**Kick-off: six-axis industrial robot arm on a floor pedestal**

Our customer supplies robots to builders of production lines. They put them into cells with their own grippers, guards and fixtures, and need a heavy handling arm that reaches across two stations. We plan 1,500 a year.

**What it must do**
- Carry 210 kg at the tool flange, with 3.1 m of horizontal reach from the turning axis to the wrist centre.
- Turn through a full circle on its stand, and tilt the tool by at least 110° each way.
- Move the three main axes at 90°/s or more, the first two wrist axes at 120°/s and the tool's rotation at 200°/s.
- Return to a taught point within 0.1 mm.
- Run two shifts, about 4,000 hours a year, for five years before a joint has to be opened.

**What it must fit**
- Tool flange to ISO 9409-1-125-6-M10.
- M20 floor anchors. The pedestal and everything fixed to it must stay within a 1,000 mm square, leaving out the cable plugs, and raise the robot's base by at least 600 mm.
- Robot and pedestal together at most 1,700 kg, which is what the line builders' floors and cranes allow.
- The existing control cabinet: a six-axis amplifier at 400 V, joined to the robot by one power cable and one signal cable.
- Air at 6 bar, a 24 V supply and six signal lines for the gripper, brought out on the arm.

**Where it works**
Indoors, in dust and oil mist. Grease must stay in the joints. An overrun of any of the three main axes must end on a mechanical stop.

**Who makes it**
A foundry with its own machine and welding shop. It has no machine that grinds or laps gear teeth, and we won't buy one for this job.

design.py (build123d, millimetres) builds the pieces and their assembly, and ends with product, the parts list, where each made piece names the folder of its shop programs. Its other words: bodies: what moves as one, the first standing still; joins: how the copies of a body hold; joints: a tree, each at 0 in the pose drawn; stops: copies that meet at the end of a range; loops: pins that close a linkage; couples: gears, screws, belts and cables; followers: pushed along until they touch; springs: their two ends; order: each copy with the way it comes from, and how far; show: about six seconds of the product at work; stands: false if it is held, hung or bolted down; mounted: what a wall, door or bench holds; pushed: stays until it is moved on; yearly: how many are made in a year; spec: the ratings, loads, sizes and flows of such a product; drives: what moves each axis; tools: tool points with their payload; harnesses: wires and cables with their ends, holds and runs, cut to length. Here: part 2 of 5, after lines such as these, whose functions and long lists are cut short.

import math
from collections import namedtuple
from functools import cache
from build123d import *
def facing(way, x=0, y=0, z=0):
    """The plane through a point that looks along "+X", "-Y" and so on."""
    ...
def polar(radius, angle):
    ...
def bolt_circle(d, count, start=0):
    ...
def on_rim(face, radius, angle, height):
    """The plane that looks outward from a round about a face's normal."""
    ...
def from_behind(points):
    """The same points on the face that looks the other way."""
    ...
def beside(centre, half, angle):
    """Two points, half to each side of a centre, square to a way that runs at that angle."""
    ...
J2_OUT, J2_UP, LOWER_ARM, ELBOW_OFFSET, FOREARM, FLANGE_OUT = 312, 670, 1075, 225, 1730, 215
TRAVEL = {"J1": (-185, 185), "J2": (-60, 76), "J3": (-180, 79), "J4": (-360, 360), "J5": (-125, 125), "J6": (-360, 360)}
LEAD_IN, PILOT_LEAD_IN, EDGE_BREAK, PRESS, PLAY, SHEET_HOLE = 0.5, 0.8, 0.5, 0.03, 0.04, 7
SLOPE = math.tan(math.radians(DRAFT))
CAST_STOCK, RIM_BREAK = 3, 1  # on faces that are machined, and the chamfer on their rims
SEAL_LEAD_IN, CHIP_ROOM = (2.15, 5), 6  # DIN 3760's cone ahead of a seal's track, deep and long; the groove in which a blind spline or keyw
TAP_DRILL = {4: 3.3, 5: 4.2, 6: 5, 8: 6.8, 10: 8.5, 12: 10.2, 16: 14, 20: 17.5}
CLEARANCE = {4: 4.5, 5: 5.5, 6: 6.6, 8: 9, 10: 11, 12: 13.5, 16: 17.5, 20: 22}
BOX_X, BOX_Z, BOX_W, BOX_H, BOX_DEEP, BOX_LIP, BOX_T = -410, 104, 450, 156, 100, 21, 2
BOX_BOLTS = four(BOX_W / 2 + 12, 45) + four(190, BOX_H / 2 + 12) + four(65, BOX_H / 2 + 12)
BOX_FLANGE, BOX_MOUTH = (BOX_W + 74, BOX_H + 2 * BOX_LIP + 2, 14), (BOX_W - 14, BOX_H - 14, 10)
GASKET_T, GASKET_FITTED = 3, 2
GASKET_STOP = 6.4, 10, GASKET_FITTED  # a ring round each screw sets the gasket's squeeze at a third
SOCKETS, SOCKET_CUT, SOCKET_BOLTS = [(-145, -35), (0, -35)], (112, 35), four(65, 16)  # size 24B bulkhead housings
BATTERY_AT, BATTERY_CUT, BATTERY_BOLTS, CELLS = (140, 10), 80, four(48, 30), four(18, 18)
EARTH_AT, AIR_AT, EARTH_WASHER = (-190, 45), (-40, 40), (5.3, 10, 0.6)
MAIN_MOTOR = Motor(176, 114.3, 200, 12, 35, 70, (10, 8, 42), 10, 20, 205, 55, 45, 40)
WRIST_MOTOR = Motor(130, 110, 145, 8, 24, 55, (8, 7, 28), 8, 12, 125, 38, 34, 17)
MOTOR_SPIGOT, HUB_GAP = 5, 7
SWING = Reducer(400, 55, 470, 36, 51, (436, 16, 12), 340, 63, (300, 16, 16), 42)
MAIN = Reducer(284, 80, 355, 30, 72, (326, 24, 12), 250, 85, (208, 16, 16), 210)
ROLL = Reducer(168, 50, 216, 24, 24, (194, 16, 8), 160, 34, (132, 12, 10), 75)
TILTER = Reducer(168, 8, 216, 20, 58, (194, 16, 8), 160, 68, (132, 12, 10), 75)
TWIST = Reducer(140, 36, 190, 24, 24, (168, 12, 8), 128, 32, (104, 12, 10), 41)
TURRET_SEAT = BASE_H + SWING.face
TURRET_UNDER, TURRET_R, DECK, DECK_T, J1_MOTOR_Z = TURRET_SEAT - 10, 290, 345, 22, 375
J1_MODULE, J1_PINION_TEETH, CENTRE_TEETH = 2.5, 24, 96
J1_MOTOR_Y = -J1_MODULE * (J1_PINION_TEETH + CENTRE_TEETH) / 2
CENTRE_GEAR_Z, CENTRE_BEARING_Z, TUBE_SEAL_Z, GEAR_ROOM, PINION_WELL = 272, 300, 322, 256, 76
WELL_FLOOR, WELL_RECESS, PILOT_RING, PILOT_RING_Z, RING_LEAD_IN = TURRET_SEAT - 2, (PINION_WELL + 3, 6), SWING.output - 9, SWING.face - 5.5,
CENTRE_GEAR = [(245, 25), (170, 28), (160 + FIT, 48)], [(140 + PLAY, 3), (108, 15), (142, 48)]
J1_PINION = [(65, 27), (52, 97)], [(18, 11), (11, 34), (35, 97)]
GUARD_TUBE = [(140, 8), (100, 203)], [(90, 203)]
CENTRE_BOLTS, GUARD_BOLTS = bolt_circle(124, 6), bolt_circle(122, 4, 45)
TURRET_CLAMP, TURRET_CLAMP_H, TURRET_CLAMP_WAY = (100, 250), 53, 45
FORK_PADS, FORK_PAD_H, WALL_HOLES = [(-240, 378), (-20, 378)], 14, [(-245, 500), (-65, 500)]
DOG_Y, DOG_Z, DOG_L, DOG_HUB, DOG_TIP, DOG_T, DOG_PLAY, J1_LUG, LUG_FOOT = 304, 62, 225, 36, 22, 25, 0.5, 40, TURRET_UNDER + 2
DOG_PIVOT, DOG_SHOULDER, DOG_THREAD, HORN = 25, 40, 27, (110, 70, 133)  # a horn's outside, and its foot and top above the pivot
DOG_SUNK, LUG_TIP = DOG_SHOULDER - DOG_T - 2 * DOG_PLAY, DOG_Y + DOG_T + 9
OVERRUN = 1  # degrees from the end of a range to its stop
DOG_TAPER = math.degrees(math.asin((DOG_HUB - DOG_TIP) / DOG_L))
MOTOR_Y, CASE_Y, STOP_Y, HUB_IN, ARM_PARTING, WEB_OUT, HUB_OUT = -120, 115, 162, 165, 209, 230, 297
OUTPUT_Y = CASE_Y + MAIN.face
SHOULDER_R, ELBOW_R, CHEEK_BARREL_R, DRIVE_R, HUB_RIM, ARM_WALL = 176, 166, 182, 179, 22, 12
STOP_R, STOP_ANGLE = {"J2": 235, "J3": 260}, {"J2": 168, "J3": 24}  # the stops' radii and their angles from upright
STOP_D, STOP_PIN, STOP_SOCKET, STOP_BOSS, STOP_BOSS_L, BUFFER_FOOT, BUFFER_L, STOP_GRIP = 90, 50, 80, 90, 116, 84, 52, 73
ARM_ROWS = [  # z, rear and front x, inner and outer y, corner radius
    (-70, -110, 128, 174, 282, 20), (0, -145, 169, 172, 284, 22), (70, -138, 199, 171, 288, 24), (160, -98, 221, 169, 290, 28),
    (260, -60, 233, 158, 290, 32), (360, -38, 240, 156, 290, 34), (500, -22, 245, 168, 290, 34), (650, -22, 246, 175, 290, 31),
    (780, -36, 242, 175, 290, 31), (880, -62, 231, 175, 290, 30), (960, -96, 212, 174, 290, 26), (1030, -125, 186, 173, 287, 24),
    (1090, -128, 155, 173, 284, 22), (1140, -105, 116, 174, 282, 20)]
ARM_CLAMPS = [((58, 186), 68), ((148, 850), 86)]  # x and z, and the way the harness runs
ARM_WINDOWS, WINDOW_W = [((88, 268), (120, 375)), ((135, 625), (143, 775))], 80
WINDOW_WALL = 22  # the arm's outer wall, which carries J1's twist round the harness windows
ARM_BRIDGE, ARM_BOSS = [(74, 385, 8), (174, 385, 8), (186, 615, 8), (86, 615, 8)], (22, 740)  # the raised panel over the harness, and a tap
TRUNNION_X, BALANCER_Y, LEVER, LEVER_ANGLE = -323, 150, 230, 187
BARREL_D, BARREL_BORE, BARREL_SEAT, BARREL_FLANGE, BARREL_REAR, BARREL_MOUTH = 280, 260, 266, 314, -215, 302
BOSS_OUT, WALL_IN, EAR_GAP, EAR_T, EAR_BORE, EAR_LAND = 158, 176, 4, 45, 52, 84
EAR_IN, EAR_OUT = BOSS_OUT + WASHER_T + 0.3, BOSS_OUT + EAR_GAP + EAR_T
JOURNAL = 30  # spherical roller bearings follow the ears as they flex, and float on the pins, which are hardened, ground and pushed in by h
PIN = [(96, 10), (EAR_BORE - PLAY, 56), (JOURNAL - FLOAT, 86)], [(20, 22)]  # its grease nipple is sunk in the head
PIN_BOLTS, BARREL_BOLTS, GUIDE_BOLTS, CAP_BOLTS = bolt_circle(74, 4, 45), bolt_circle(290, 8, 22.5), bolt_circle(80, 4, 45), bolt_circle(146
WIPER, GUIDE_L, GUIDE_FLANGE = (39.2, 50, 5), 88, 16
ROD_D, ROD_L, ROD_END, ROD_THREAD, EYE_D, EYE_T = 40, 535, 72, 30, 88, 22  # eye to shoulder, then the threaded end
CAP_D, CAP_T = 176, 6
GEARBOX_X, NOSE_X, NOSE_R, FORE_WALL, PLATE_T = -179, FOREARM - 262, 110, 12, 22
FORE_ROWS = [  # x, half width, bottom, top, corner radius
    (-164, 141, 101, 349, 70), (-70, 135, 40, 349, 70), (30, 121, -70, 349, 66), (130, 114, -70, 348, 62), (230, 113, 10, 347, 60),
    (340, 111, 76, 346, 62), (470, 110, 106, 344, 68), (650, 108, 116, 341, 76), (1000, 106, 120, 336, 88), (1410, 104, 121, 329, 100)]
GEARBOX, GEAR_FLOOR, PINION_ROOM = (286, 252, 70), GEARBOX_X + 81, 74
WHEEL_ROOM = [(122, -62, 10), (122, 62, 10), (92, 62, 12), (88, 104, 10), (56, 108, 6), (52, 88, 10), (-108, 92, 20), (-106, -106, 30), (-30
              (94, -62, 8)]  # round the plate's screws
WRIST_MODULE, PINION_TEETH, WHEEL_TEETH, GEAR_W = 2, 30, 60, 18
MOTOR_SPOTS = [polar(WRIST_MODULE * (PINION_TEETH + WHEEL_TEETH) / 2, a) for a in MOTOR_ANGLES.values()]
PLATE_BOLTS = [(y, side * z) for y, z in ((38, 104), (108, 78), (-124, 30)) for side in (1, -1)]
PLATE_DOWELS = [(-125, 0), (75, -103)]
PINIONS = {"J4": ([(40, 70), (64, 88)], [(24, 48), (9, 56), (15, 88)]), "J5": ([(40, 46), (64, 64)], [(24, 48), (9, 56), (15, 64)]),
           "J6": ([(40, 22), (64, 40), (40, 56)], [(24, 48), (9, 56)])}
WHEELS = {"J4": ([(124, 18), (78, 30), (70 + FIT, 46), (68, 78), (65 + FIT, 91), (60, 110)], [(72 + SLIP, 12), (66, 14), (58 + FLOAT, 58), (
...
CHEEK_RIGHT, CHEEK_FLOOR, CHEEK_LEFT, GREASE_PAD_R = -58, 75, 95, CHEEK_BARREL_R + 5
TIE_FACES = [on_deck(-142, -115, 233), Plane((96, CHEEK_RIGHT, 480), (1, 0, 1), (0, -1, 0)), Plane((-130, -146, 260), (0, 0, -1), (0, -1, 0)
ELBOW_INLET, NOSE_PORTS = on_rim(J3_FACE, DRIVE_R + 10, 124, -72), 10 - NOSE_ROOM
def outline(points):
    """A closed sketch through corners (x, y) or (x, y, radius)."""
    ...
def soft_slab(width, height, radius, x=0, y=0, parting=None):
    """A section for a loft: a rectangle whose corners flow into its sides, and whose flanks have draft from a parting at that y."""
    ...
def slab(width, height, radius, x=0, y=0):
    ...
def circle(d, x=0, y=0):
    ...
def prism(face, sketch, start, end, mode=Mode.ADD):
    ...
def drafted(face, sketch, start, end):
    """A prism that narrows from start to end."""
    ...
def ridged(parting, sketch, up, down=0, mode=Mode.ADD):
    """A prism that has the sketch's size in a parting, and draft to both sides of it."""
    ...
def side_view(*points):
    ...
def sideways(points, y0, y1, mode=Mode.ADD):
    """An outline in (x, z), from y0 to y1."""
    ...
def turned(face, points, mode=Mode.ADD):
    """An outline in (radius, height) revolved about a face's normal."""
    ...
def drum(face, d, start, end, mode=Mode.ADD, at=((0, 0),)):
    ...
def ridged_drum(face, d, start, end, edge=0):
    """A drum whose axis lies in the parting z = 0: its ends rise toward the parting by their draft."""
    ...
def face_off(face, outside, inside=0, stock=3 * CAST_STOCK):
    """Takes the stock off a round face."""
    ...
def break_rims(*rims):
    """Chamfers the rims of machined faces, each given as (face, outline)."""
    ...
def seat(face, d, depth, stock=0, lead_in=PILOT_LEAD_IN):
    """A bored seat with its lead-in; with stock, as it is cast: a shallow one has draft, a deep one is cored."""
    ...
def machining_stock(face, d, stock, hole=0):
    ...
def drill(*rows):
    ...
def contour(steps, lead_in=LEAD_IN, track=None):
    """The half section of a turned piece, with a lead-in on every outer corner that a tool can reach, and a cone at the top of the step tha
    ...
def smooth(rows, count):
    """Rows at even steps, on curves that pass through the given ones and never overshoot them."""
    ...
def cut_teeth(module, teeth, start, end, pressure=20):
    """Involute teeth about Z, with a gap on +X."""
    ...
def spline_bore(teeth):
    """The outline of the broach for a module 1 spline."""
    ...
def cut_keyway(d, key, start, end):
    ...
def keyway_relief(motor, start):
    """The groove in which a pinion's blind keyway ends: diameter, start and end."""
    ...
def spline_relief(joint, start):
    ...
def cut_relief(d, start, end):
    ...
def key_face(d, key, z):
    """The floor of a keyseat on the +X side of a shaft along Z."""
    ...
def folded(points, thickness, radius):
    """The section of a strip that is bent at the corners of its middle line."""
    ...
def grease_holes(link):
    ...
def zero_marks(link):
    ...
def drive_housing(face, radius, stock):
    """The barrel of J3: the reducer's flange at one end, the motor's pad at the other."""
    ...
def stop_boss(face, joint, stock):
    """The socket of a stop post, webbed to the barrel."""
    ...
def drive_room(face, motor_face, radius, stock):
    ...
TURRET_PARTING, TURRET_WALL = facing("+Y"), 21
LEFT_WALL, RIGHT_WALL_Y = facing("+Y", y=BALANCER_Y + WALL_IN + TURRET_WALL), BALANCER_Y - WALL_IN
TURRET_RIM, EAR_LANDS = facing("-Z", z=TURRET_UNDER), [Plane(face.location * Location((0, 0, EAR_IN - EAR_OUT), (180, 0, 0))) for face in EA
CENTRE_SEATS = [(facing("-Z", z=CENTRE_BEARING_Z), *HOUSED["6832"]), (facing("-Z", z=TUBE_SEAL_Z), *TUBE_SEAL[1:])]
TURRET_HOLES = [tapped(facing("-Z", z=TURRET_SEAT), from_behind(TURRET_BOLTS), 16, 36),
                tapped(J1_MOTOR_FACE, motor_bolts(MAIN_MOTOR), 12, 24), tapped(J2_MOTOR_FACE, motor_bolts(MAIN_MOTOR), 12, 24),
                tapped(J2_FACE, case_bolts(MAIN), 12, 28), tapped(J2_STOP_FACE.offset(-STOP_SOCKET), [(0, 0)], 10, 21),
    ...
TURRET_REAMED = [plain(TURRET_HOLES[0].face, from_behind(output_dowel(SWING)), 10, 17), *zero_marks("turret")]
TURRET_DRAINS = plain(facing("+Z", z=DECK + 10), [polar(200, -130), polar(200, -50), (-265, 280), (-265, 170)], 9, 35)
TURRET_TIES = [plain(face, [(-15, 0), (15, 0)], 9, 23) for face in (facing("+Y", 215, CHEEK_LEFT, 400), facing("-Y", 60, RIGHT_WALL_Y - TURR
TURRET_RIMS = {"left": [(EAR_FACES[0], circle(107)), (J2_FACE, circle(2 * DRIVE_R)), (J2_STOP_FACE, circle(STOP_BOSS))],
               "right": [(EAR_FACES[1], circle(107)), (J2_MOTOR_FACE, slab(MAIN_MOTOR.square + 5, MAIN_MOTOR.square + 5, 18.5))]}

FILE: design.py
@cache
def turret_form():
    """The turret before it is cored and machined. It is parted through the J1 axis, square to J2."""
    back = MOTOR_Y - CASE_Y
    with BuildPart() as disc:
        turned(Plane.XY, [(0, 250), (TURRET_R - 5, 250), (TURRET_R, 257), (TURRET_R, 292, 12), (190, DECK + 15), (0, DECK + 15)])
        split(bisect_by=DECK_FACE, keep=Keep.BOTTOM)
        fillet(disc.faces().sort_by(Axis.Z)[-1].edges(), 25)
    with BuildPart() as cheek:
        ridged(TURRET_PARTING, side_view((84, 295), (255, 295), (288, 368, 40), (418, 382, 55), (445, 600), (J2_OUT, J2_UP), (165, 720), (84, 540, 150)), CHEEK_LEFT, -CHEEK_RIGHT)
        fillet(cheek.faces().sort_by(Axis.Y)[-1].edges(), 10)
    with BuildPart() as left_wall:
        ridged(LEFT_WALL.offset(-TURRET_WALL), side_view((-310, 333, 20), (100, 333, 40), (190, 470, 30), (110, 515, 80), (-40, 540, 120), (-285, 735, 60), (-378, 715, 45),
                                                         (-375, 620, 80), (-310, 500, 200)), TURRET_WALL)
        fillet(left_wall.faces().sort_by(Axis.Y)[-1].edges(), 9)
    with BuildPart() as turret:
        # deck, with a kerb at its rear and the harness clamp's pad
        prism(DECK_FACE, outline([(-321, -38), (-322, 0), (-313, 335), (128, 335, 8), (166, 270, 60), (172, 60), (100, -38)]), -DECK_T, 0)
        prism(DECK_FACE, outline([(-321, -38), (-322, 0), (-313, 335), (-295, 335), (-305, -38)]), 0, 47)
        prism(facing("+X", z=DECK - DECK_T), outline([(8, -0.2), (-52, 1.4), (-52, -9), (8, -9)]), -330, 0, Mode.SUBTRACT)
        drafted(TURRET_CLAMP_FACE, slab(40, 2 * CLAMP_HALF + 10, 8), -TURRET_CLAMP_H - 5, 0)
        add([disc.part, cheek.part, left_wall.part])
        ridged(facing("-Y", y=-TURRET_R + 35, z=282), slab(132, 36, 5), 38)  # flat on which the casting stands while its cheek is cut
        grow = 100 * SLOPE
        ridged(facing("+Y", y=LUG_TIP - 105), slab(J1_LUG + 2 * grow, 80 + 2 * grow, 4 + grow, 0, -LUG_FOOT - 40), 105)  # the lug that meets J1's dog
        # J1 motor pad, and the step that joins it to the wall
        ridged(J1_MOTOR_FACE.offset(-70), outline([(-92, -92, 20), (92, -92, 20), (97, 92, 20), (-97, 92, 20)]), 70 + CAST_STOCK)
        prism(Plane.XY, outline([(-98, -85, 4), (98, -85, 4), (99.5, RIGHT_WALL_Y), (-99.5, RIGHT_WALL_Y)]), DECK - 10, J1_MOTOR_Z - 7)
        # J2 barrel with its motor pad, its grease pad, on which the casting stands to be machined, and the stop's boss
        turned(J2_FACE, [(0, CAST_STOCK), (DRIVE_R, CAST_STOCK), (CHEEK_BARREL_R, -CASE_Y), (CHEEK_BARREL_R - 1, -137, 45), (108, back + 22, 12), (0, back + 22)])
        ridged(J2_MOTOR_FACE.offset(-60), slab(MAIN_MOTOR.square + 8, MAIN_MOTOR.square + 8, 20), 60 + CAST_STOCK)
        ridged(TURRET_PARTING, slab(100, 30, 8, J2_OUT, 15 - J2_UP - GREASE_PAD_R), 100, 25)
        turned(J2_STOP_FACE, [(0, -80), (STOP_BOSS / 2 + 2, -80), (STOP_BOSS / 2, CAST_STOCK), (0, CAST_STOCK)])
        ridged(Plane(J2_STOP_FACE.location * Location((0, 0, -75), (0, 0, STOP_ANGLE["J2"]))), outline([(-42, 0), (42, 0), (57, 85), (-57, 85)]), 22)
        # the right wall with its arch and window, the balancer's ears and the fork pads
        wall = facing("+Y", y=RIGHT_WALL_Y)
        ridged(wall, side_view((-315, 327, 10), (-94, 327), (-94, 540, 70), (92, 540, 60), (92, 400), (102, 400), (102, 560), (170, 670), (250, 770),
                               (-378, 722, 50), (-375, 620, 80), (-315, 500, 200)), 0, TURRET_WALL)
        ridged(wall.offset(-TURRET_WALL), slab(130, 150, 45, -205, -475), TURRET_WALL, mode=Mode.SUBTRACT)
        land, root = EAR_IN - EAR_OUT - CAST_STOCK, WALL_IN - EAR_OUT
        for face in EAR_FACES:
            turned(face, [(0, land), (EAR_LAND / 2 - 0.5, land), (EAR_LAND / 2, land + 8), (58, land + 8, 5), (66, root), (65, -14, 8), (54, -4), (53, CAST_STOCK), (0, CAST_STOCK)])
        for at in from_left(FORK_PADS):
            ridged(LEFT_WALL.offset(-10), slab(112, 86, 12, *at), FORK_PAD_H + 10)
        for face, d, depth in (*((face, EAR_BORE, -land) for face in EAR_FACES), (J2_STOP_FACE, STOP_PIN, STOP_SOCKET - CAST_STOCK)):
            r = d / 2 - CAST_STOCK
            turned(face, [(0, -depth), (r - SLOPE * depth, -depth), (r, CAST_STOCK), (0, CAST_STOCK)], Mode.SUBTRACT)
    return turret.part


@cache
def turret_cores():
    """The cores that hollow the turret, with their prints: the pinion's well, the underside, the cheek's pocket and the J2 barrel's room."""
    back, rim, pilot, spigot = MOTOR_Y - CASE_Y, TURRET_UNDER - CAST_STOCK, SWING.output / 2 - CAST_STOCK, MAIN.spigot / 2 - CAST_STOCK
    bearing, seal = (d / 2 - CAST_STOCK for _, d, _ in CENTRE_SEATS)
    with BuildPart() as well:
        floor, step, mouth = WELL_FLOOR + CAST_STOCK - J1_MOTOR_Z, CAST_STOCK - MOTOR_SPIGOT - 2, MAIN_MOTOR.pilot / 2 - CAST_STOCK
        turned(J1_MOTOR_FACE, [(0, floor), (PINION_WELL / 2, floor), (PINION_WELL / 2 + 2.5, step), (mouth - 0.5, step), (mouth, 10), (0, 10)])
    with BuildPart() as underside:
        turned(Plane.XY, [(0, 200), (TURRET_R + 8, 210), (TURRET_R + 8, 256), (TURRET_R + 2, 262), (276, 262), (275, 284, 10), (210, 326, 10), (191, 326, 8), (187, rim), (0, rim)])
        turned(facing("+Z", y=J1_MOTOR_Y), [(0, 259), (PINION_WELL / 2 + 13, 259), (PINION_WELL / 2 + 15, DECK), (0, DECK)], Mode.SUBTRACT)
        turned(Plane.XY, [(0, rim), (pilot + 0.3, rim), (pilot, rim + 10), (GEAR_ROOM / 2 + 1, rim + 10), (GEAR_ROOM / 2, CENTRE_BEARING_Z), (bearing + 0.4, CENTRE_BEARING_Z),
                          (bearing, TUBE_SEAL_Z - 5), (92.2, TUBE_SEAL_Z - 5), (92, TUBE_SEAL_Z), (seal + 0.3, TUBE_SEAL_Z), (seal, TUBE_SEAL_Z + 9),
                          (53.5, TUBE_SEAL_Z + 9), (52, DECK + 40), (0, DECK + 40)])
        ridged(facing("+Z", z=TURRET_UNDER), slab(PINION_WELL - 4, 50, 5, 0, J1_MOTOR_Y + 20), CENTRE_BEARING_Z - TURRET_UNDER)
    with BuildPart() as pocket:
        shape = side_view((106, 362, 15), (262, 362, 10), (274, 388, 25), (400, 402, 40), (425, 600), (165, 650), (106, 535, 100))
        ridged(facing("+Y", y=CHEEK_RIGHT), (shape - circle(2 * DRIVE_R + 2, J2_OUT, -J2_UP)).face(), CHEEK_FLOOR - CHEEK_RIGHT, 55)
        turned(J2_STOP_FACE, [(0, -STOP_BOSS_L), (20, -STOP_BOSS_L, 8), (32, CHEEK_FLOOR - STOP_Y), (0, CHEEK_FLOOR - STOP_Y)], Mode.SUBTRACT)
    with BuildPart() as room:
        turned(J2_FACE, [(0, 60), (spigot - 3, 55), (spigot, CAST_STOCK), (spigot, -37), (CHEEK_BARREL_R - 18, -58, 12), (CHEEK_BARREL_R - 18, -130, 30), (100, back + 40, 12),
                         (45, back + 38), (45, back - CAST_STOCK), (43, back - 60), (0, back - 62)])
    return [well.part, underside.part, pocket.part, room.part]


def make_turret():
    with BuildPart() as turret:
        add(turret_form())
        add(turret_cores(), mode=Mode.SUBTRACT)
        face_off(TURRET_RIM, 380)
        seat(TURRET_RIM, SWING.output, TURRET_SEAT - TURRET_UNDER, lead_in=RING_LEAD_IN)
        for bore in CENTRE_SEATS:
            seat(*bore)
        drum(facing("+Z", 0, J1_MOTOR_Y, WELL_FLOOR), WELL_RECESS[0], 0, WELL_RECESS[1], Mode.SUBTRACT)
        for face in (J1_MOTOR_FACE, J2_MOTOR_FACE):
            prism(face, slab(MAIN_MOTOR.square + 20, MAIN_MOTOR.square + 6, 0), 0, CAST_STOCK, Mode.SUBTRACT)
            seat(face, MAIN_MOTOR.pilot, MOTOR_SPIGOT + 2)
        for face, outside, d, depth in ((J2_FACE, 2 * CHEEK_BARREL_R, MAIN.spigot, 45), (J2_STOP_FACE, STOP_BOSS + 2, STOP_PIN, STOP_SOCKET),
                                        *((face, 110, EAR_BORE, EAR_T + 5) for face in EAR_FACES)):
            face_off(face, outside)
            seat(face, d, depth)
        for face in EAR_LANDS:
            face_off(face, EAR_LAND + 2)
        break_rims(*TURRET_RIMS["left"], *TURRET_RIMS["right"])
        drill(*TURRET_HOLES, *TURRET_REAMED, TURRET_DRAINS, *TURRET_TIES)
    return turret.part


ARM_HUBS = [(0, SHOULDER_R), (LOWER_ARM, ELBOW_R)]
ARM_HOLES = [*(plain(facing("+Y", 0, WEB_OUT, z), output_bolts(MAIN), CLEARANCE[16], WEB_OUT - OUTPUT_Y + 1) for z, _ in ARM_HUBS),
             tapped(LEVER_FACE, PIN_BOLTS, 8, 18), tapped(facing("+Y", y=HUB_OUT), from_left([ARM_BOSS]), 8, 10),
             tapped(on_rim(facing("+Y", z=LOWER_ARM), ELBOW_R - 1, -90, 212), [(0, 0)], 12, 22),  # for an eyebolt
             *(tapped(facing("+Y", y=HUB_OUT), from_left(beside(at, CLAMP_BOLT, way)), 6, 13) for at, way in ARM_CLAMPS)]
ARM_REAMED = [*(plain(row.face, output_dowel(MAIN), 10, row.depth + 1) for row in ARM_HOLES[:2]), *zero_marks("lower arm")]


def stop_lugs(joint):
    """For each end of a joint's travel: the angle on the lower arm at which the buffer meets a lug, and the side on which that lug lies."""
    sense = -1 if joint == "J2" else 1
    return [(STOP_ANGLE[joint] + sense * (end + side * OVERRUN), sense * side) for end, side in zip(TRAVEL[joint], (-1, 1))]


def arm_sections(wall, outer_wall, start, end):
    return [Plane.XY.offset(z) * soft_slab(x1 - x0 - 2 * wall, y1 - y0 - wall - outer_wall, r - wall, (x0 + x1) / 2, (y0 + wall + y1 - outer_wall) / 2, ARM_PARTING)
            for z, x0, x1, y0, y1, r in smooth(ARM_ROWS, 16) if start < z < end]


def arm_window(ends, width):
    a, b = from_left(ends)
    with BuildSketch() as window:
        SlotCenterPoint(((a[0] + b[0]) / 2, (a[1] + b[1]) / 2), b, width)
    return window.face()


def cast_lower_arm(stock=0):
    with BuildPart() as arm:
        loft(arm_sections(0, 0, -100, 1200))
        for (z, radius), joint in zip(ARM_HUBS, STOP_R):
            for angle, side in stop_lugs(joint):
                lug = [(radius - 25, STOP_D / 2), (STOP_R[joint] + 22, STOP_D / 2, 6), (STOP_R[joint] + 22, STOP_D / 2 + 28, 14), polar(radius - 8, 60)]
                drafted(Plane(facing("+Y", z=z).location * Rot(0, 0, angle - 90)), outline([(x, side * y, *r) for x, y, *r in lug[::side]]), HUB_IN + EAR_T, BALANCER_Y + ROD_D / 2 + 3)
        drafted(facing("+Y"), outline(from_left(ARM_BRIDGE[::-1])), HUB_OUT - 12, HUB_OUT - 1)
        turned(facing("+Y", ARM_BOSS[0], HUB_OUT, ARM_BOSS[1]), [(0, -12), (15, -12), (14, 0), (0, 0)])
        loft(arm_sections(ARM_WALL, WINDOW_WALL, 80, 990), mode=Mode.SUBTRACT)
        for ends in ARM_WINDOWS:
            prism(facing("+Y"), arm_window(ends, WINDOW_W), HUB_OUT - WINDOW_WALL - 18, HUB_OUT, Mode.SUBTRACT)
        for z, radius in ARM_HUBS:
            turned(facing("+Y", z=z), [(0, HUB_IN), (radius - 1.2, HUB_IN, 4), (radius, ARM_PARTING), (radius - 3, HUB_OUT, 12), (0, HUB_OUT)])
        lever = Plane(LEVER_FACE.origin, x_dir=(-LEVER_X, 0, -LEVER_Z), z_dir=(0, 1, 0))
        drafted(lever, outline([(0, -48), (90, -70), (90, 70), (0, 48)]), -0.4, 2 - EAR_T)
        turned(LEVER_FACE, [(0, -EAR_T), (49, -EAR_T), (50, ARM_PARTING - HUB_IN - EAR_T), (49.8, stock), (0, stock)])
        for (x, z), way in ARM_CLAMPS:
            drafted(Plane(facing("+Y", x, HUB_OUT, z).location * Rot(0, 0, -way)), slab(38, 2 * CLAMP_HALF + 8, 8), -24, 0)
        for z, radius in ARM_HUBS:
            hub, inside = facing("+Y", z=z), radius - HUB_RIM
            turned(hub, [(0, WEB_OUT - 10), (78, WEB_OUT - 10), (88, WEB_OUT), (121, WEB_OUT), (124, WEB_OUT - 4),
                         (inside - 3, WEB_OUT - 4, 12), (inside, HUB_OUT + 1), (0, HUB_OUT + 1)], Mode.SUBTRACT)
            machining_stock(hub.offset(WEB_OUT), 242, stock, hole=176)
            for turn in (0, 90):  # ribs across the web
                drafted(Plane(hub.location * Rot(0, 0, turn)), slab(176, 14, 0), WEB_OUT - 12, WEB_OUT - 2)
            turned(hub, [(0, HUB_IN - 1), (inside + 4, HUB_IN - 1), (inside + 3, OUTPUT_Y - 8, 6), (0, OUTPUT_Y - 8)], Mode.SUBTRACT)
            seat(facing("-Y", 0, OUTPUT_Y - 8, z), MAIN.output, 8, stock)
            turned(hub, [(0, HUB_IN), (81, HUB_IN), (80, OUTPUT_Y + 4), (0, OUTPUT_Y + 4)], Mode.SUBTRACT)
        if not stock:
            seat(LEVER_FACE, EAR_BORE, EAR_T + 5)
    return arm.part


def make_lower_arm():
    with BuildPart() as arm:
        add(cast_lower_arm())
        drill(*ARM_HOLES, *ARM_REAMED)
    return arm.part


BARREL_FRONT, BARREL_BACK = facing("+Z", z=BARREL_MOUTH), facing("-Z", z=BARREL_REAR)
BARREL_BOSSES = [facing("+Y", y=BOSS_OUT), facing("-Y", y=-BOSS_OUT)]
TRUNNION_HOLE = 54, 34  # right through, so that a drift reaches the bearing
BARREL_DRAIN = facing("+X", BARREL_D / 2 + 14, 0, -105)
BARREL_HOLES = [plain(BARREL_DRAIN, [(0, 0)], 5, 27), tapped(BARREL_FRONT, BARREL_BOLTS, 10, 21), tapped(BARREL_BACK, CAP_BOLTS, 8, 20),
                tapped(BARREL_BACK, bolt_circle(136, 2), 16, 22)]  # service screws hold the disc while the pins go in


def cast_barrel(stock=0):
    r = BARREL_D / 2
    with BuildPart() as barrel:
        turned(Plane.XY, [(0, BARREL_REAR), (92, BARREL_REAR), (94, BARREL_REAR + 3), (r - 14, BARREL_REAR + 3, 10), (r, BARREL_REAR + 30, 30), (r, BARREL_MOUTH - 60, 20),
                          (BARREL_FLANGE / 2, BARREL_MOUTH - 36, 8), (BARREL_FLANGE / 2, BARREL_MOUTH + stock), (0, BARREL_MOUTH + stock)])
        machining_stock(BARREL_BACK, 184, stock)
        turned(BARREL_DRAIN, [(0, -20), (28, -20), (20, 0, 4), (0, 0)])
        for face in BARREL_BOSSES:
            turned(face, [(0, -40), (62, -40), (46, 0), (0, 0)])
            machining_stock(face, 92, stock)
        turned(Plane.XY, [(0, BARREL_REAR - 5), (45, BARREL_REAR - 5), (45, BARREL_REAR + 13), (r - 20, BARREL_REAR + 13, 8),
                          (BARREL_BORE / 2, BARREL_REAR + 31, 20), (BARREL_BORE / 2, BARREL_MOUTH + 5), (0, BARREL_MOUTH + 5)], Mode.SUBTRACT)
        if not stock:
            seat(BARREL_FRONT, BARREL_SEAT, 10)
            for face in BARREL_BOSSES:
                seat(face, *HOUSED["BS2-2206"])
                drum(face, TRUNNION_HOLE[0], -TRUNNION_HOLE[1], 0, Mode.SUBTRACT)
    return barrel.part


def make_barrel():
    with BuildPart() as barrel:
        add(cast_barrel())
        drill(*BARREL_HOLES)
    return barrel.part


FORE_CLAMP_FACE = Plane(facing("+Y", FORE_CLAMP[0][0], FORE_CLAMP_Y, FORE_CLAMP[0][1]).location * Rot(0, 0, -FORE_CLAMP[1]))
TOP_CLAMP_FACE = facing("+Z", TOP_CLAMP_X, HARNESS_HOLE[0], TOP_CLAMP_Z)
GEARBOX_STEPS = GEAR_FLOOR, ROLL_BEARING_X + RACE["6914"][2], ROLL_SEAL_X - 3, ROLL_SEAL_X + ROLL_SEAL[2]
GEARBOX_SEATS = [(facing("-X", x, 0, ELBOW_OFFSET), d, end - x) for d, x, end in zip((HOUSED["6914"][0], HOUSED["6913"][0], ROLL_SEAL[1]), GEARBOX_STEPS, GEARBOX_STEPS[1:])]
NOSE_SEAT = NOSE_FACE.offset(-NOSE_ROOM), NOSE_SEAL[1], NOSE_SEAL_DEEP
FORE_HOLES = [tapped(J3_FACE, case_bolts(MAIN), 12, 28), tapped(J3_MOTOR_FACE, motor_bolts(MAIN_MOTOR), 12, 24),
              tapped(J3_STOP_FACE.offset(-STOP_SOCKET), [(0, 0)], 10, 21), tapped(GEARBOX_FACE, PLATE_BOLTS, 10, 24), tapped(NOSE_FACE, case_bolts(ROLL), 8, 23),
              tapped(FORE_CLAMP_FACE, CLAMP_BOLTS, 6, 13), tapped(TOP_CLAMP_FACE, CLAMP_BOLTS, 6, 13), tapped(TIE_FACES[2], [(0, 0)], 6, 10),
              *(tapped(facing("+Z", x, 0, z), sorted({(0, -half), (0, half)}), 10, 14) for x, z, half in TOP_PADS), *grease_holes("forearm")]
FORE_REAMED = [plain(GEARBOX_FACE, from_behind(PLATE_DOWELS), 8, 12), *zero_marks("forearm")]
FORE_RIMS = {"reducer": (J3_FACE, circle(2 * DRIVE_R - 2)), "stop": (J3_STOP_FACE, circle(STOP_BOSS)), "nose": (NOSE_FACE, circle(2 * NOSE_R)),
             "motor": (J3_MOTOR_FACE, slab(MAIN_MOTOR.square + 6, MAIN_MOTOR.square + 6, 18)), "gearbox": (GEARBOX_FACE, slab(*GEARBOX))}


def cast_forearm(stock=0):
    def sections(wall, start, widest=math.inf):
        return [Plane((x, 0, 0), (0, 0, 1), (1, 0, 0)) * soft_slab(top - low - 2 * wall, 2 * min(half - wall, widest), r - wall, (low + top) / 2, parting=0)
                for x, half, low, top, r in smooth(FORE_ROWS, 18) if x > start]

    axis = facing("+X", z=ELBOW_OFFSET)
    with BuildPart() as fore:
        loft(sections(0, GEARBOX_X))
        turned(NOSE_FACE, [(0, -110), (98, -110), (NOSE_R, -72, 30), (NOSE_R, stock), (0, stock)])
        prism(FORE_CLAMP_FACE, slab(60, 2 * CLAMP_HALF + 8, 10), -70, 0)
        prism(TOP_CLAMP_FACE, slab(38, 2 * CLAMP_HALF + 8, 8), -45, 0)
        drum(TIE_FACES[2], 28, -20, 0)
        for x, z, half in TOP_PADS:
            drum(facing("+Z", x), 40, 320, z, at=sorted({(0, -half), (0, half)}))
        loft(sections(FORE_WALL, -100, CASE_Y - FORE_WALL), mode=Mode.SUBTRACT)
        drum(NOSE_FACE, 196, -NOSE_ROOM - NOSE_WALL, -50)
        drum(NOSE_FACE, NOSE_HOLE, -NOSE_ROOM - NOSE_WALL, 0, Mode.SUBTRACT)
        # wrist gearbox at the rear
        prism(GEARBOX_FACE, slab(*GEARBOX), -30, stock)
        turned(axis, [(0, GEAR_FLOOR - 6), (65, GEAR_FLOOR - 6), (53, ROLL_SEAL_X + 14), (0, ROLL_SEAL_X + 14)])
        prism(axis, slab(16, 40, 0, 0, -60), GEAR_FLOOR, ROLL_SEAL_X + 12)  # a rib ties the hub to the elbow barrel
        drum(facing("+Z", GEARBOX_INLET_X), 28, 330, TOP_CLAMP_Z)
        # elbow barrel
        drum(J3_FACE, 2 * DRIVE_R + 10, -3, 50, Mode.SUBTRACT)
        prism(J3_MOTOR_FACE, slab(MAIN_MOTOR.square + 24, MAIN_MOTOR.square + 24, 27), -3, 30, Mode.SUBTRACT)
        drive_housing(J3_FACE, ELBOW_R, stock)
        drum(ELBOW_INLET, 28, -30, 0)
        stop_boss(J3_STOP_FACE, "J3", stock)
        drive_room(J3_FACE, J3_MOTOR_FACE, ELBOW_R, stock)
        prism(axis, outline(WHEEL_ROOM), GEARBOX_X - 5, GEAR_FLOOR, Mode.SUBTRACT)
        drum(axis, PINION_ROOM, GEARBOX_X - 5, GEAR_FLOOR, Mode.SUBTRACT, at=MOTOR_SPOTS)
        drum(axis, 70, GEAR_FLOOR, 0, Mode.SUBTRACT)
        for bore in GEARBOX_SEATS:
            seat(*bore, stock)
        seat(NOSE_FACE, ROLL.spigot, NOSE_ROOM, stock)
        seat(*NOSE_SEAT, stock)
    return fore.part


def make_forearm():
    with BuildPart() as fore:
        add(cast_forearm())
        break_rims(*FORE_RIMS.values())
        drill(*FORE_HOLES, *FORE_REAMED)
    return fore.part


WRIST_REAR, WRIST_COLLAR = facing("-X", WRIST_SEAT - 7), facing("+X", WRIST_SEAT + 17)
WRIST_HOLES = [plain(WRIST_COLLAR, output_bolts(ROLL), CLEARANCE[10], 18), tapped(TILT_FACE, case_bolts(TILTER), 8, 18), *grease_holes("wrist")]
WRIST_REAMED, COLLAR_ROOT = [plain(facing("-X", WRIST_SEAT), from_behind(output_dowel(ROLL)), 6, 10), *zero_marks("wrist")], 111

BODY_SIDE, BODY_NOSE, FLANGE_BACK = (facing("+Y", y=y) for y in (BODY_LEFT, NOSE_Y, TILT_SEAT + TILT_FLANGE_T))
WRIST_RIMS = {"side": (TILT_FACE, circle(TILT_FLANGE)), "rear": (WRIST_REAR, circle(204))}


@cache
def wrist_form():
    """The wrist body before it is cored and machined. Like the hand's two castings, it is parted through both its axes."""
    with BuildPart() as body:
        loft([Plane.YZ.offset(x) * soft_slab(2 * y, 2 * z, corner, parting=0) for x, y, z, corner in smooth(NECK_ROWS, 16)])
        turned(WRIST_REAR, [(0, -4), (102, -4), (102, -12, 4), (78, -27, 6), (0, -37)])
        ridged_drum(WRIST_REAR, 204, -6, CAST_STOCK)
        ridged_drum(TILT_FACE, TILT_FLANGE + 2 * CAST_STOCK, -TILT_FLANGE_T - CAST_STOCK, CAST_STOCK)
        ridged_drum(BODY_SIDE, BODY_D, TILT_SEAT + TILT_FLANGE_T - BODY_LEFT, CAST_STOCK, 16)
        ridged_drum(BODY_NOSE, NOSE_D + 2 * CAST_STOCK, BODY_LEFT - NOSE_Y, CAST_STOCK)
    return body.part


@cache
def wrist_cores():
    """The neck's core, and the gear room's, in which its front end rests; both with their prints."""
    r, pilot, bearing = BODY_ROOM / 2, ROLL.output / 2 - CAST_STOCK, RACE["6009"][1] / 2 - CAST_STOCK
    with BuildPart() as neck:
        turned(WRIST_REAR, [(0, 55), (pilot, 52), (pilot, -2.5), (bearing, -4), (bearing, -19.5), (23, -20), (23, -185), (0, -186)])
    with BuildPart() as room:
        turned(facing("+Y"), [(0, TILT_SEAT - 63), (r + 1, TILT_SEAT - 60), (r + 1.8, TILT_SEAT - 10), (r - 1, BODY_LEFT - 8, 8), (30, BODY_LEFT - 8, 4), (28, 44.5),
                              (17, 44.5), (16, NOSE_Y + 35), (0, NOSE_Y + 36)])
    return [neck.part, room.part]


def make_wrist_body():
    with BuildPart() as body:
        add(wrist_form())
        add(wrist_cores(), mode=Mode.SUBTRACT)
        face_off(TILT_FACE, TILT_FLANGE + 10)
        face_off(FLANGE_BACK, TILT_FLANGE + 10, TILT_FLANGE_ROOT)
        face_off(FLANGE_BACK.offset(-TILT_FLANGE_T), TILT_FLANGE + 10, TILT_FLANGE, TILT_FLANGE_T)
        seat(TILT_FACE, TILTER.spigot, TILTER.deep + 1)
        r = NOSE_D / 2
        turned(BODY_NOSE, [(0, 0), (r - PILOT_LEAD_IN, 0), (r, -PILOT_LEAD_IN), (r, BODY_LEFT - NOSE_Y), (BODY_D / 2, BODY_LEFT - NOSE_Y), (BODY_D / 2, 9), (0, 9)], Mode.SUBTRACT)
        seat(BODY_NOSE, HOUSED["3203"][0], NOSE_Y - MITRE_SEAT)
        drum(facing("+Y"), CLIP_GROOVE[0], CLIP_AT, CLIP_AT + CLIP_GROOVE[1], Mode.SUBTRACT)
        face_off(WRIST_REAR, 210)
        face_off(WRIST_COLLAR, 210, COLLAR_ROOT)
        seat(WRIST_REAR, ROLL.output, 7)
        seat(facing("-X", WRIST_SEAT), *HOUSED["6009"])
        drum(facing("+X"), 64, WRIST_SEAT, WRIST_SEAT + 18, Mode.SUBTRACT)
        drum(facing("+X"), HOUSED["NA49/32"][0], WRIST_SEAT, NECK_BORE_X, Mode.SUBTRACT)
        drum(facing("+X"), RACE["NA49/32"][1] + 0.5, WRIST_SEAT, NECK_BEARING_X - 2, Mode.SUBTRACT)  # wider behind the seat, so that the compound isn't wiped off
        break_rims(*WRIST_RIMS.values(), (FLANGE_BACK, circle(TILT_FLANGE)))
        drill(*WRIST_HOLES, *WRIST_REAMED)
    return body.part


CHEEK_FACE, CHEEK_INSIDE, CHEEK_RELIEF = facing("-Y", y=CHEEK_OUT), facing("+Y", y=CHEEK_SEAT + 6), (100, 3)
TILT_HOLES = [plain(CHEEK_FACE, output_bolts(TILTER), CLEARANCE[10], CHEEK_SEAT - CHEEK_OUT + 1), tapped(TWIST_FACE, case_bolts(TWIST), 8, 19),
              tapped(facing("-X", CASE_FRONT), CASE_BOLTS, 8, 22), plain(TWIST_FACE, RIM_BOLTS, CLEARANCE[6], TWIST_SEAT - CASE_FRONT + 1)]
TILT_REAMED = [plain(CHEEK_FACE, output_dowel(TILTER), 6, CHEEK_SEAT - CHEEK_OUT + 2), plain(facing("+X", WING_X), CASE_DOWELS, 6, WING_X - CASE_FRONT + 2), *zero_marks("hand")]
TWIST_RIM = TWIST_FACE, circle(194)


def gear_cover():
    """The outline of the J6 spur gears' housing, seen along the J6 axis."""
    return outline([(-73, -74, 73), (SIDE_Y + 63, -74, 50), (SIDE_Y + 65, 0), (SIDE_Y + 63, 74, 50), (-73, 74, 73)])


def gear_cover_slab(back, front, edge=0):
    """A slab of that outline, between two x at the parting, with its rear edge rounded."""
    with BuildPart(mode=Mode.PRIVATE) as cover:
        prism(facing("+X"), gear_cover(), back - 1, front + 1)
        ridged(Plane.XY, slab(front - back, 400, 0, (back + front) / 2), 80, mode=Mode.INTERSECT)
        if edge:
            fillet(cover.faces().sort_by(Axis.X)[0].edges().sort_by(Axis.Z)[1:], edge)
        mirror(about=Plane.XY)
    return cover.part


@cache
def housing_form():
    """The tilting housing before it is cored and machined."""
    inner, thick = CHEEK_SEAT + 5, CHEEK_SEAT + 6 + CAST_STOCK - CHEEK_OUT
    with BuildPart() as housing:
        ridged(Plane.XY, outline([(0, CHEEK_OUT + 1), (TWIST_SEAT - 3, CHEEK_OUT + 1, 62), (TWIST_SEAT - 3, 0), (CASE_FRONT + 4, 0), (CASE_FRONT + 4, inner, 38), (0, inner)]), 84, 84)
        fillet(housing.faces().filter_by(Plane.XY).edges().filter_by(lambda e: e.length > 35), 8)
        ridged_drum(CHEEK_FACE, 2 * CHEEK_R, -thick, CAST_STOCK, 16)
        add(gear_cover_slab(CASE_FRONT - CAST_STOCK - 2, WING_X))
        ridged_drum(facing("+X"), 194, CASE_FRONT - CAST_STOCK, TWIST_SEAT + CAST_STOCK)
    return housing.part


@cache
def housing_cores():
    with BuildPart() as core:
        ridged_drum(facing("+X"), TWIST.spigot - 2 * CAST_STOCK, CASE_FRONT - 40, TWIST_SEAT + 40)
    return [core.part]


def make_tilting_housing():
    with BuildPart() as housing:
        add(housing_form())
        add(housing_cores(), mode=Mode.SUBTRACT)
        face_off(TWIST_FACE, 198)
        seat(TWIST_FACE, TWIST.spigot, 50)
        face_off(facing("-X", CASE_FRONT), 196)
        prism(facing("-X", CASE_FRONT), slab(140, 160, 0, SIDE_Y), 0, 3 * CAST_STOCK, Mode.SUBTRACT)
        for face in (CHEEK_FACE, CHEEK_INSIDE):
            face_off(face, 2 * CHEEK_R + 2)
        seat(CHEEK_INSIDE, TILTER.output, 6)
        for face in (CHEEK_FACE, CHEEK_INSIDE.offset(-6)):
            drum(face, CHEEK_RELIEF[0], -CHEEK_RELIEF[1], 0, Mode.SUBTRACT)
        drum(TWIST_FACE, RIM_SINK[0], -RIM_SINK[1], 0, Mode.SUBTRACT, at=RIM_BOLTS)
        break_rims(TWIST_RIM)
        drill(*TILT_HOLES, *TILT_REAMED)
    return housing.part


LID_FACE, CASE_FACE, CASE_SEAL_FACE = facing("+Y", y=CASE_OUT), facing("+X", CASE_FRONT), facing("-Y", y=CASE_IN)
LID, LID_X, LID_T = (125, 2 * CASE_HALF, 28), 12.5, 6
CASE_HOLES = [plain(CASE_FACE, CASE_BOLTS, CLEARANCE[8], CASE_FRONT - CASE_BACK + 1), tapped(CASE_FACE, RIM_BOLTS, 6, CASE_RIM[1] + 4),
              tapped(LID_FACE, LID_BOLTS, 5, 13), *grease_holes("hand")]
CASE_SEATS = [(facing("+X", x, SIDE_Y), HOUSED[size][0], x - end) for size, x, end in (("6005", CASE_FLOOR - 1, SIDE_STEP_X), ("3203", SIDE_STEP_X, MITRE_SEAT))]
CASE_REAMED, CASE_SPOTS, SPOT_D = [plain(CASE_FACE, CASE_DOWELS, 6, 8)], facing("-X", CASE_BACK + 3), 15


@cache
def case_form():
    """The side case before it is cored and machined."""
    rear = [(-CASE_HALF, CASE_HALF, 28), (-CASE_HALF - 1.5, 0), (-CASE_HALF, -CASE_HALF, 28)]
    inner, outer, pad_end = CASE_IN + 2, CASE_OUT + CAST_STOCK + 1.5, LID_X + LID[0] / 2 + 1.5
    with BuildPart() as box:
        sideways([*rear, (100, -CASE_HALF), (100, CASE_HALF)], CASE_IN, outer + 1)
        ridged(Plane.XY, outline([(-60, inner), (110, inner), (110, CASE_OUT - 4), (pad_end + 4, CASE_OUT - 4, 3), (pad_end, outer), (-60, outer)]), 55, 55, Mode.INTERSECT)
    with BuildPart() as case:
        add(gear_cover_slab(CASE_BACK, CASE_FRONT + CAST_STOCK + 2, 5))
        ridged_drum(CASE_FACE, CASE_RIM[0], -CASE_RIM[1], CAST_STOCK)
        add(box.part)
        ridged_drum(CASE_SEAL_FACE, SEAL_LAND, -SEAL_BOSS_L, CAST_STOCK)
    return case.part


@cache
def case_cores():
    """One core for the mitre gears' pocket, the shaft's bore and the spur gears' room, with a print at each of the three openings."""
    with BuildPart() as core:
        sideways([(-39.5, -39, 37), (43.5, -39, 8), (44.5, 0), (43.5, 39, 8), (-39.5, 39, 37), (-40.5, 0)], NOSE_Y, CASE_OUT + 50)
        ridged(Plane.XY, outline([(-50, NOSE_Y + 3), (55, NOSE_Y + 3), (55, CASE_OUT + 45), (-50, CASE_OUT + 45)]), 45, 45, Mode.INTERSECT)
        ridged_drum(CASE_SEAL_FACE, SEAL_THROAT[0] - 2 * CAST_STOCK, CAST_STOCK - SEAL_THROAT[1], 35)
        ridged_drum(facing("+X", y=SIDE_Y), 34, 30, CASE_FRONT)
        for y, d in ((0, 134), (SIDE_Y, 114)):
            ridged_drum(facing("+X", y=y), d, CASE_FLOOR, CASE_FRONT + 45)
    return [core.part]


def make_side_case():
    along = facing("+X", y=SIDE_Y)
    with BuildPart() as case:
        add(case_form())
        add(case_cores(), mode=Mode.SUBTRACT)
        face_off(CASE_FACE, 400)
        prism(LID_FACE, slab(LID[0] + 12, LID[1] + 12, 0, LID_X), 0, 3 * CAST_STOCK, Mode.SUBTRACT)
        face_off(CASE_SEAL_FACE, SEAL_LAND + 2)
        seat(CASE_SEAL_FACE, *HAND_SEAT)
        drum(CASE_SEAL_FACE, SEAL_THROAT[0], -SEAL_THROAT[1], 0, Mode.SUBTRACT)
        face_off(CASE_SEATS[0][0], CASE_SEATS[0][1] + 4)
        for bore in CASE_SEATS:
            seat(*bore)
        drum(along, CLIP_GROOVE[0], CLIP_AT, CLIP_AT + CLIP_GROOVE[1], Mode.SUBTRACT)
        drum(CASE_SPOTS, SPOT_D, 0, 2 * CAST_STOCK, Mode.SUBTRACT, at=CASE_BOLTS)
        drill(*CASE_HOLES, *CASE_REAMED)
    return case.part


# ---------------------------------------------------------------- plates and sheet metal

def make_side_lid():
    with BuildPart() as lid:
        extrude(slab(*LID, LID_X), LID_T, dir=(0, 0, 1))
        drill(plain(facing("+Z", z=LID_T), LID_BOLTS, CLEARANCE[5], LID_T))
    return lid.part


DOG_HOLE = plain(facing("+Z", z=DOG_T), [(0, 0)], DOG_PIVOT, DOG_T + 2)


def dog_outline():
    x, y = polar(1, DOG_TAPER)
    with BuildSketch() as dog:
        Circle(DOG_HUB)
        with Locations((0, DOG_L)):
            Circle(DOG_TIP)
        Polygon((DOG_HUB * x, DOG_HUB * y), (DOG_TIP * x, DOG_L + DOG_TIP * y), (-DOG_TIP * x, DOG_L + DOG_TIP * y), (-DOG_HUB * x, DOG_HUB * y), align=None)
    return dog.sketch


def make_stop_dog():
    with BuildPart() as dog:
        extrude(dog_outline(), DOG_T)
        drill(DOG_HOLE)
    return dog.part


def make_barrel_cap():
    with BuildPart() as cap:
        with BuildSketch():
            Circle(CAP_D / 2)
            with Locations(*CAP_BOLTS):
                Circle(CLEARANCE[8] / 2, mode=Mode.SUBTRACT)
        extrude(amount=CAP_T)
    return cap.part


def cover_corners(grow):
    """The corners of the motor cover's inside, moved outward by grow, anticlockwise from the bottom."""
    y, z, facet = COVER_Y + grow, COVER_Z + grow, COVER_FACET + grow * (2 - math.sqrt(2))
    half = [(y - facet, -z), (y, facet - z), (y, z - facet), (y - facet, z)]
    return half + [(-a, -b) for a, b in half]


def cover_outline(grow):
    return outline([(*p, COVER_R + grow) for p in cover_corners(grow)])


PLATE_GAP, COVER_INSET = 1.5, 1  # a sponge strip fills the gap and takes up the welded cover's tolerance
PLATE_BACK, PLATE_FRONT = facing("-Z"), facing("+Z", z=PLATE_T)
PLATE_SEAT = PLATE_FRONT, HOUSED["6806"][0], HOUSED["6806"][1] + WAVE_GAP
PLATE_EDGES = [facing(way, side * (COVER_Y - PLATE_GAP), 0, PLATE_T / 2) for way, side in (("+X", 1), ("-X", -1))]
PLATE_EDGE_HOLES = [tapped(face, [(y, 0) for y in COVER_BOLTS], 6, 15) for face in PLATE_EDGES]
PLATE_HOLES = [plain(PLATE_BACK, PLATE_BOLTS, CLEARANCE[10], PLATE_T), tapped(PLATE_BACK, motor_bolts(WRIST_MOTOR, MOTOR_SPOTS), 8, 15),
               plain(PLATE_FRONT, TOOL_PORTS, BULKHEAD_HOLE, PLATE_T), *PLATE_EDGE_HOLES]
PLATE_REAMED = [plain(PLATE_FRONT, PLATE_DOWELS, 8, 14)]


def make_motor_plate():
    with BuildPart() as plate:
        extrude(cover_outline(-PLATE_GAP), PLATE_T, dir=(0, 0, 1))
        chamfer(plate.faces().sort_by(Axis.Z)[-1].edges(), EDGE_BREAK)
        for x, y in MOTOR_SPOTS:
            seat(facing("-Z", x, y), WRIST_MOTOR.pilot, MOTOR_SPIGOT + 1)
        drum(Plane.XY, 68, 0, PLATE_T, Mode.SUBTRACT, at=MOTOR_SPOTS)
        drum(Plane.XY, GROMMET_HOLE, 0, PLATE_T, Mode.SUBTRACT, at=[HARNESS_HOLE])
        seat(*PLATE_SEAT)
        drum(Plane.XY, 18, 0, 11, Mode.SUBTRACT, at=PLATE_BOLTS)
        drill(*PLATE_HOLES, *PLATE_REAMED)
    return plate.part


def cover_line():
    """The middle line of half the cover's shell, from seam to seam."""
    corners = cover_corners(COVER_T / 2)[:4]
    return [(0, corners[0][1]), *corners, (0, corners[3][1])]


COVER_HOLE_Z = COVER_L + COVER_INSET - PLATE_T / 2


def make_cover_shell():
    with BuildPart() as shell:
        extrude(folded(cover_line(), COVER_T, COVER_R), COVER_L, dir=(0, 0, 1))
        drum(facing("+X", COVER_Y, 0, COVER_HOLE_Z), SHEET_HOLE, -1, 3, Mode.SUBTRACT, at=[(y, 0) for y in COVER_BOLTS])
    return shell.part


def make_cover_end():
    with BuildPart() as end:
        extrude(cover_outline(COVER_T), COVER_T, dir=(0, 0, 1))
        drum(Plane.XY, 10, 0, COVER_T, Mode.SUBTRACT, at=[(y, z) for y, z in cover_corners(-18) if z < 0])  # vents
    return end.part


def clamp_line(opening):
    side, low = (opening + CLAMP_T) / 2, CLAMP_T / 2
    return [(-CLAMP_HALF, low), (-side, low), (-side, opening + low), (side, opening + low), (side, low), (CLAMP_HALF, low)]


def hat_clamp(opening):
    with BuildPart() as clamp:
        prism(Plane.YZ, folded(clamp_line(opening), CLAMP_T, CLAMP_T), -CLAMP_W / 2, CLAMP_W / 2)
        drum(Plane.XY, SHEET_HOLE, 0, CLAMP_T, Mode.SUBTRACT, at=CLAMP_BOLTS)
    return clamp.part


def make_harness_clamp():
    return hat_clamp(HARNESS_D)


def make_sill_clamp():
    return hat_clamp(SILL_D)


BOX_FLAP, BOX_SIDE, BOX_RELIEF = BOX_W - 2 * BOX_T - 0.6, BOX_H - 2 * BOX_T - 0.6, 6  # flaps and sides meet edge to edge; the corners and their reliefs are welded shut
BOX_PANEL = facing("+Z", z=BOX_DEEP)
BOX_CUTS = [*((*SOCKET_CUT, 2, *at) for at in SOCKETS), (BATTERY_CUT, BATTERY_CUT, 4, *BATTERY_AT)]
PANEL_BOLTS = [(x + dx, y + dy) for (x, y), bolts in (*((at, SOCKET_BOLTS) for at in SOCKETS), (BATTERY_AT, BATTERY_BOLTS)) for dx, dy in bolts]
BOX_HOLES = [plain(BOX_PANEL, PANEL_BOLTS, CLEARANCE[4], 4), plain(BOX_PANEL, [EARTH_AT], CLEARANCE[5], 4)]


def box_lines():
    """The middle lines of the connector box: across it and up it, each with two walls and their lips."""
    z, low = BOX_DEEP - BOX_T / 2, BOX_T / 2
    return [[(-x - BOX_LIP, low), (-x, low), (-x, z), (x, z), (x, low), (x + BOX_LIP, low)] for x in ((BOX_W - BOX_T) / 2, (BOX_H - BOX_T) / 2)]


def make_connector_box():
    across, up = box_lines()
    with BuildPart() as box:
        for plane, line, size, width in ((Plane.XZ, across, BOX_H, BOX_SIDE), (Plane.YZ, up, BOX_W, BOX_FLAP)):
            section = folded(line, BOX_T, BOX_T)
            prism(plane, section, BOX_RELIEF - size / 2, size / 2 - BOX_RELIEF)
            prism(plane, section - slab(2 * BOX_W, 2 * BOX_RELIEF, 0, 0, BOX_DEEP), -width / 2, width / 2)
        for cut in BOX_CUTS:
            prism(BOX_PANEL, slab(*cut), -BOX_T, 0, Mode.SUBTRACT)
        drum(Plane.XY, SHEET_HOLE, 0, BOX_T, Mode.SUBTRACT, at=BOX_BOLTS)
        drum(BOX_PANEL, BULKHEAD_HOLE, -BOX_T, 0, Mode.SUBTRACT, at=[AIR_AT])
        drill(*BOX_HOLES)
    return box.part


GASKET = BOX_W + 2 * BOX_LIP, BOX_H + 2 * BOX_LIP, 14


def make_box_gasket():
    with BuildPart() as gasket:
        prism(Plane.XY, slab(*GASKET), 0, GASKET_T)
        prism(Plane.XY, slab(*BOX_MOUTH), 0, GASKET_T, Mode.SUBTRACT)
        drum(Plane.XY, GASKET_STOP[1], 0, GASKET_T, Mode.SUBTRACT, at=BOX_BOLTS)
    return gasket.part


# ---------------------------------------------------------------- turned pieces and gears

def blank(steps, lead_in=LEAD_IN, track=None):
    with BuildPart() as piece:
        turned(Plane.XY, contour(steps, lead_in, track))
    return piece.part


def drilled(steps, *holes, lead_in=LEAD_IN, track=None):
    with BuildPart() as piece:
        turned(Plane.XY, contour(steps, lead_in, track))
        drill(*holes)
    return piece.part


UNDERSIDE, GUARD_LEAD_IN, PIN_LEAD_IN = facing("-Z"), 2, 1.5
GUARD_HOLES = plain(UNDERSIDE, GUARD_BOLTS, CLEARANCE[6], 9)
CENTRE_HOLES = plain(facing("-Z", z=3), CENTRE_BOLTS, CLEARANCE[8], 16)
PIN_INLET, GUIDE_INLET = facing("-Z", z=PIN[1][0][1]), on_rim(Plane.XY, 50, 180, GUIDE_L - GUIDE_FLANGE + 6.5)
PIN_HOLES = [plain(UNDERSIDE, PIN_BOLTS, CLEARANCE[8], 11), Holes(PIN_INLET, [(0, 0)], TAP_DRILL[6], 50, 6, 8)]
PIN_OUTLET = plain(on_rim(Plane.XY, JOURNAL / 2, 180, 70), [(0, 0)], 3, JOURNAL / 2 - 1)  # to the bearing's sliding seat, on the side that carries no load
GUIDE_HOLES = [plain(facing("+Z", z=GUIDE_L), GUIDE_BOLTS, CLEARANCE[6], GUIDE_FLANGE + 1), Holes(GUIDE_INLET, [(0, 0)], TAP_DRILL[6], 32, 6, 8)]
FRONT_PLATE_HOLES = [plain(facing("+Z", z=30), BARREL_BOLTS, CLEARANCE[10], 23), tapped(facing("+Z", z=30), GUIDE_BOLTS, 6, 14)]
TOOL_FACE = facing("+Z", z=22)
TOOL_HOLES = [plain(TOOL_FACE, output_bolts(TWIST), CLEARANCE[10], 19), tapped(TOOL_FACE, TOOL_BOLTS, 10, 22)]
TOOL_REAMED = [plain(TOOL_FACE, TOOL_PIN, 10, 12), plain(facing("-Z", z=4), from_behind(output_dowel(TWIST)), 6, 9), *zero_marks("flange")]


def make_guard_tube():
    return drilled(GUARD_TUBE, GUARD_HOLES, lead_in=GUARD_LEAD_IN)


def make_centre_gear():
    with BuildPart() as gear:
        add(drilled(CENTRE_GEAR, CENTRE_HOLES))
        cut_teeth(J1_MODULE, CENTRE_TEETH, 0, CENTRE_GEAR[0][0][1])
    return gear.part


J1_KEYWAY, PINION_KEYWAY = (46, 97), (0, 36)
J1_RELIEF, PINION_RELIEF = keyway_relief(MAIN_MOTOR, J1_KEYWAY[0] - CHIP_ROOM), keyway_relief(WRIST_MOTOR, PINION_KEYWAY[1])
HOLLOW_RELIEF, CORE_RELIEF = spline_relief("J5", HOLLOW_SOCKET), spline_relief("J6", CORE_SOCKET)
WHEEL_TRACK, COLLAR_TRACK = {"J4": ROLL_SEAL[0]}, {"J4": NOSE_SEAL[0]}


def make_j1_pinion():
    with BuildPart() as pinion:
        add(blank(J1_PINION))
        cut_teeth(J1_MODULE, J1_PINION_TEETH, 0, J1_PINION[0][0][1])
        cut_keyway(MAIN_MOTOR.shaft, MAIN_MOTOR.key, *J1_KEYWAY)
        cut_relief(*J1_RELIEF)
    return pinion.part


def toothed_span(steps):
    """Where the largest step of a wrist gear begins and ends."""
    end = max(steps[0])[1]
    return end - GEAR_W, end


def wrist_pinion(joint):
    with BuildPart() as pinion:
        add(blank(PINIONS[joint]))
        cut_teeth(WRIST_MODULE, PINION_TEETH, *toothed_span(PINIONS[joint]))
        cut_keyway(WRIST_MOTOR.shaft, WRIST_MOTOR.key, *PINION_KEYWAY)
        cut_relief(*PINION_RELIEF)
    return pinion.part


def wrist_wheel(joint):
    with BuildPart() as wheel:
        add(blank(WHEELS[joint], track=WHEEL_TRACK.get(joint)))
        prism(Plane.XY, outline(spline_bore(SHAFTS[joint][0])), 0, WHEELS[joint][0][-1][1], Mode.SUBTRACT)
        cut_teeth(WRIST_MODULE, WHEEL_TEETH, *toothed_span(WHEELS[joint]))
    return wheel.part


def spline_end_steps(joint):
    (teeth, bore), length = SHAFTS[joint][:2], SPLINE_END[joint]
    return ([(COLLARS[joint], length - SPLINE_NECK), (teeth - 3, length - SPLINE_L), (teeth + 2, length)],
            [(teeth + 2.1, TUBE_SOCKET)] + [(bore, length)] * (joint != "J6"))


def spline_end(joint):
    with BuildPart() as end:
        add(blank(spline_end_steps(joint), track=COLLAR_TRACK.get(joint)))
        cut_teeth(1, SHAFTS[joint][0], SPLINE_END[joint] - SPLINE_L, SPLINE_END[joint], SPLINE_ANGLE)
    return end.part


def tube_length(joint):
    return SHAFTS[joint][3] - SHAFTS[joint][2] - 2 * (SPLINE_END[joint] - TUBE_SOCKET)


def pin_hole(d, z, wall):
    return plain(facing("+X", d / 2, 0, z), [(0, 0)], 3, wall + 1.5)


def tube_pin_hole(joint):
    teeth, bore = SHAFTS[joint][:2]
    return pin_hole(teeth + 2, STEADY_X[joint] + STEADY_L / 2 - TUBE_X[joint], (teeth + 2 - bore) / 2)


def steady_pin_hole(joint):
    return pin_hole(STEADIES[joint][0][0][0], STEADY_L / 2, 3)


def drive_tube(joint):
    teeth, bore = SHAFTS[joint][:2]
    with BuildPart() as tube:
        with BuildSketch():
            Circle((teeth + 2) / 2)
            Circle(bore / 2, mode=Mode.SUBTRACT)
        extrude(amount=tube_length(joint))
        if joint in STEADIES:
            drill(tube_pin_hole(joint))
    return tube.part


def make_j4_pinion():
    return wrist_pinion("J4")


def make_j5_pinion():
    return wrist_pinion("J5")


def make_j6_pinion():
    return wrist_pinion("J6")


def make_j4_wheel():
    return wrist_wheel("J4")


def make_j5_wheel():
    return wrist_wheel("J5")


def make_j6_wheel():
    return wrist_wheel("J6")


def make_j4_spline_end():
    return spline_end("J4")


def make_j5_spline_end():
    return spline_end("J5")


def make_j6_spline_end():
    return spline_end("J6")


def make_j4_tube():
    return drive_tube("J4")


def make_j5_tube():
    return drive_tube("J5")


def make_j6_tube():
    return drive_tube("J6")


def make_j5_steady():
    return drilled(STEADIES["J5"], steady_pin_hole("J5"))


def make_j6_steady():
    return drilled(STEADIES["J6"], steady_pin_hole("J6"))


HOLLOW_KEYS = [key_face(LARGE_MITRE.bore, LARGE_MITRE.key, -WRIST_SEAT - LARGE_KEY_AT)]
CORE_KEYS = [key_face(SMALL_MITRE.bore, SMALL_MITRE.key, -CORE_STUB_X - SMALL_KEY_AT)]
CROSS_KEYS = [key_face(SMALL_MITRE.bore, SMALL_MITRE.key, z - SHAFT_END) for z in (SMALL_KEY_AT, SIDE_Y - SMALL_KEY_AT)]
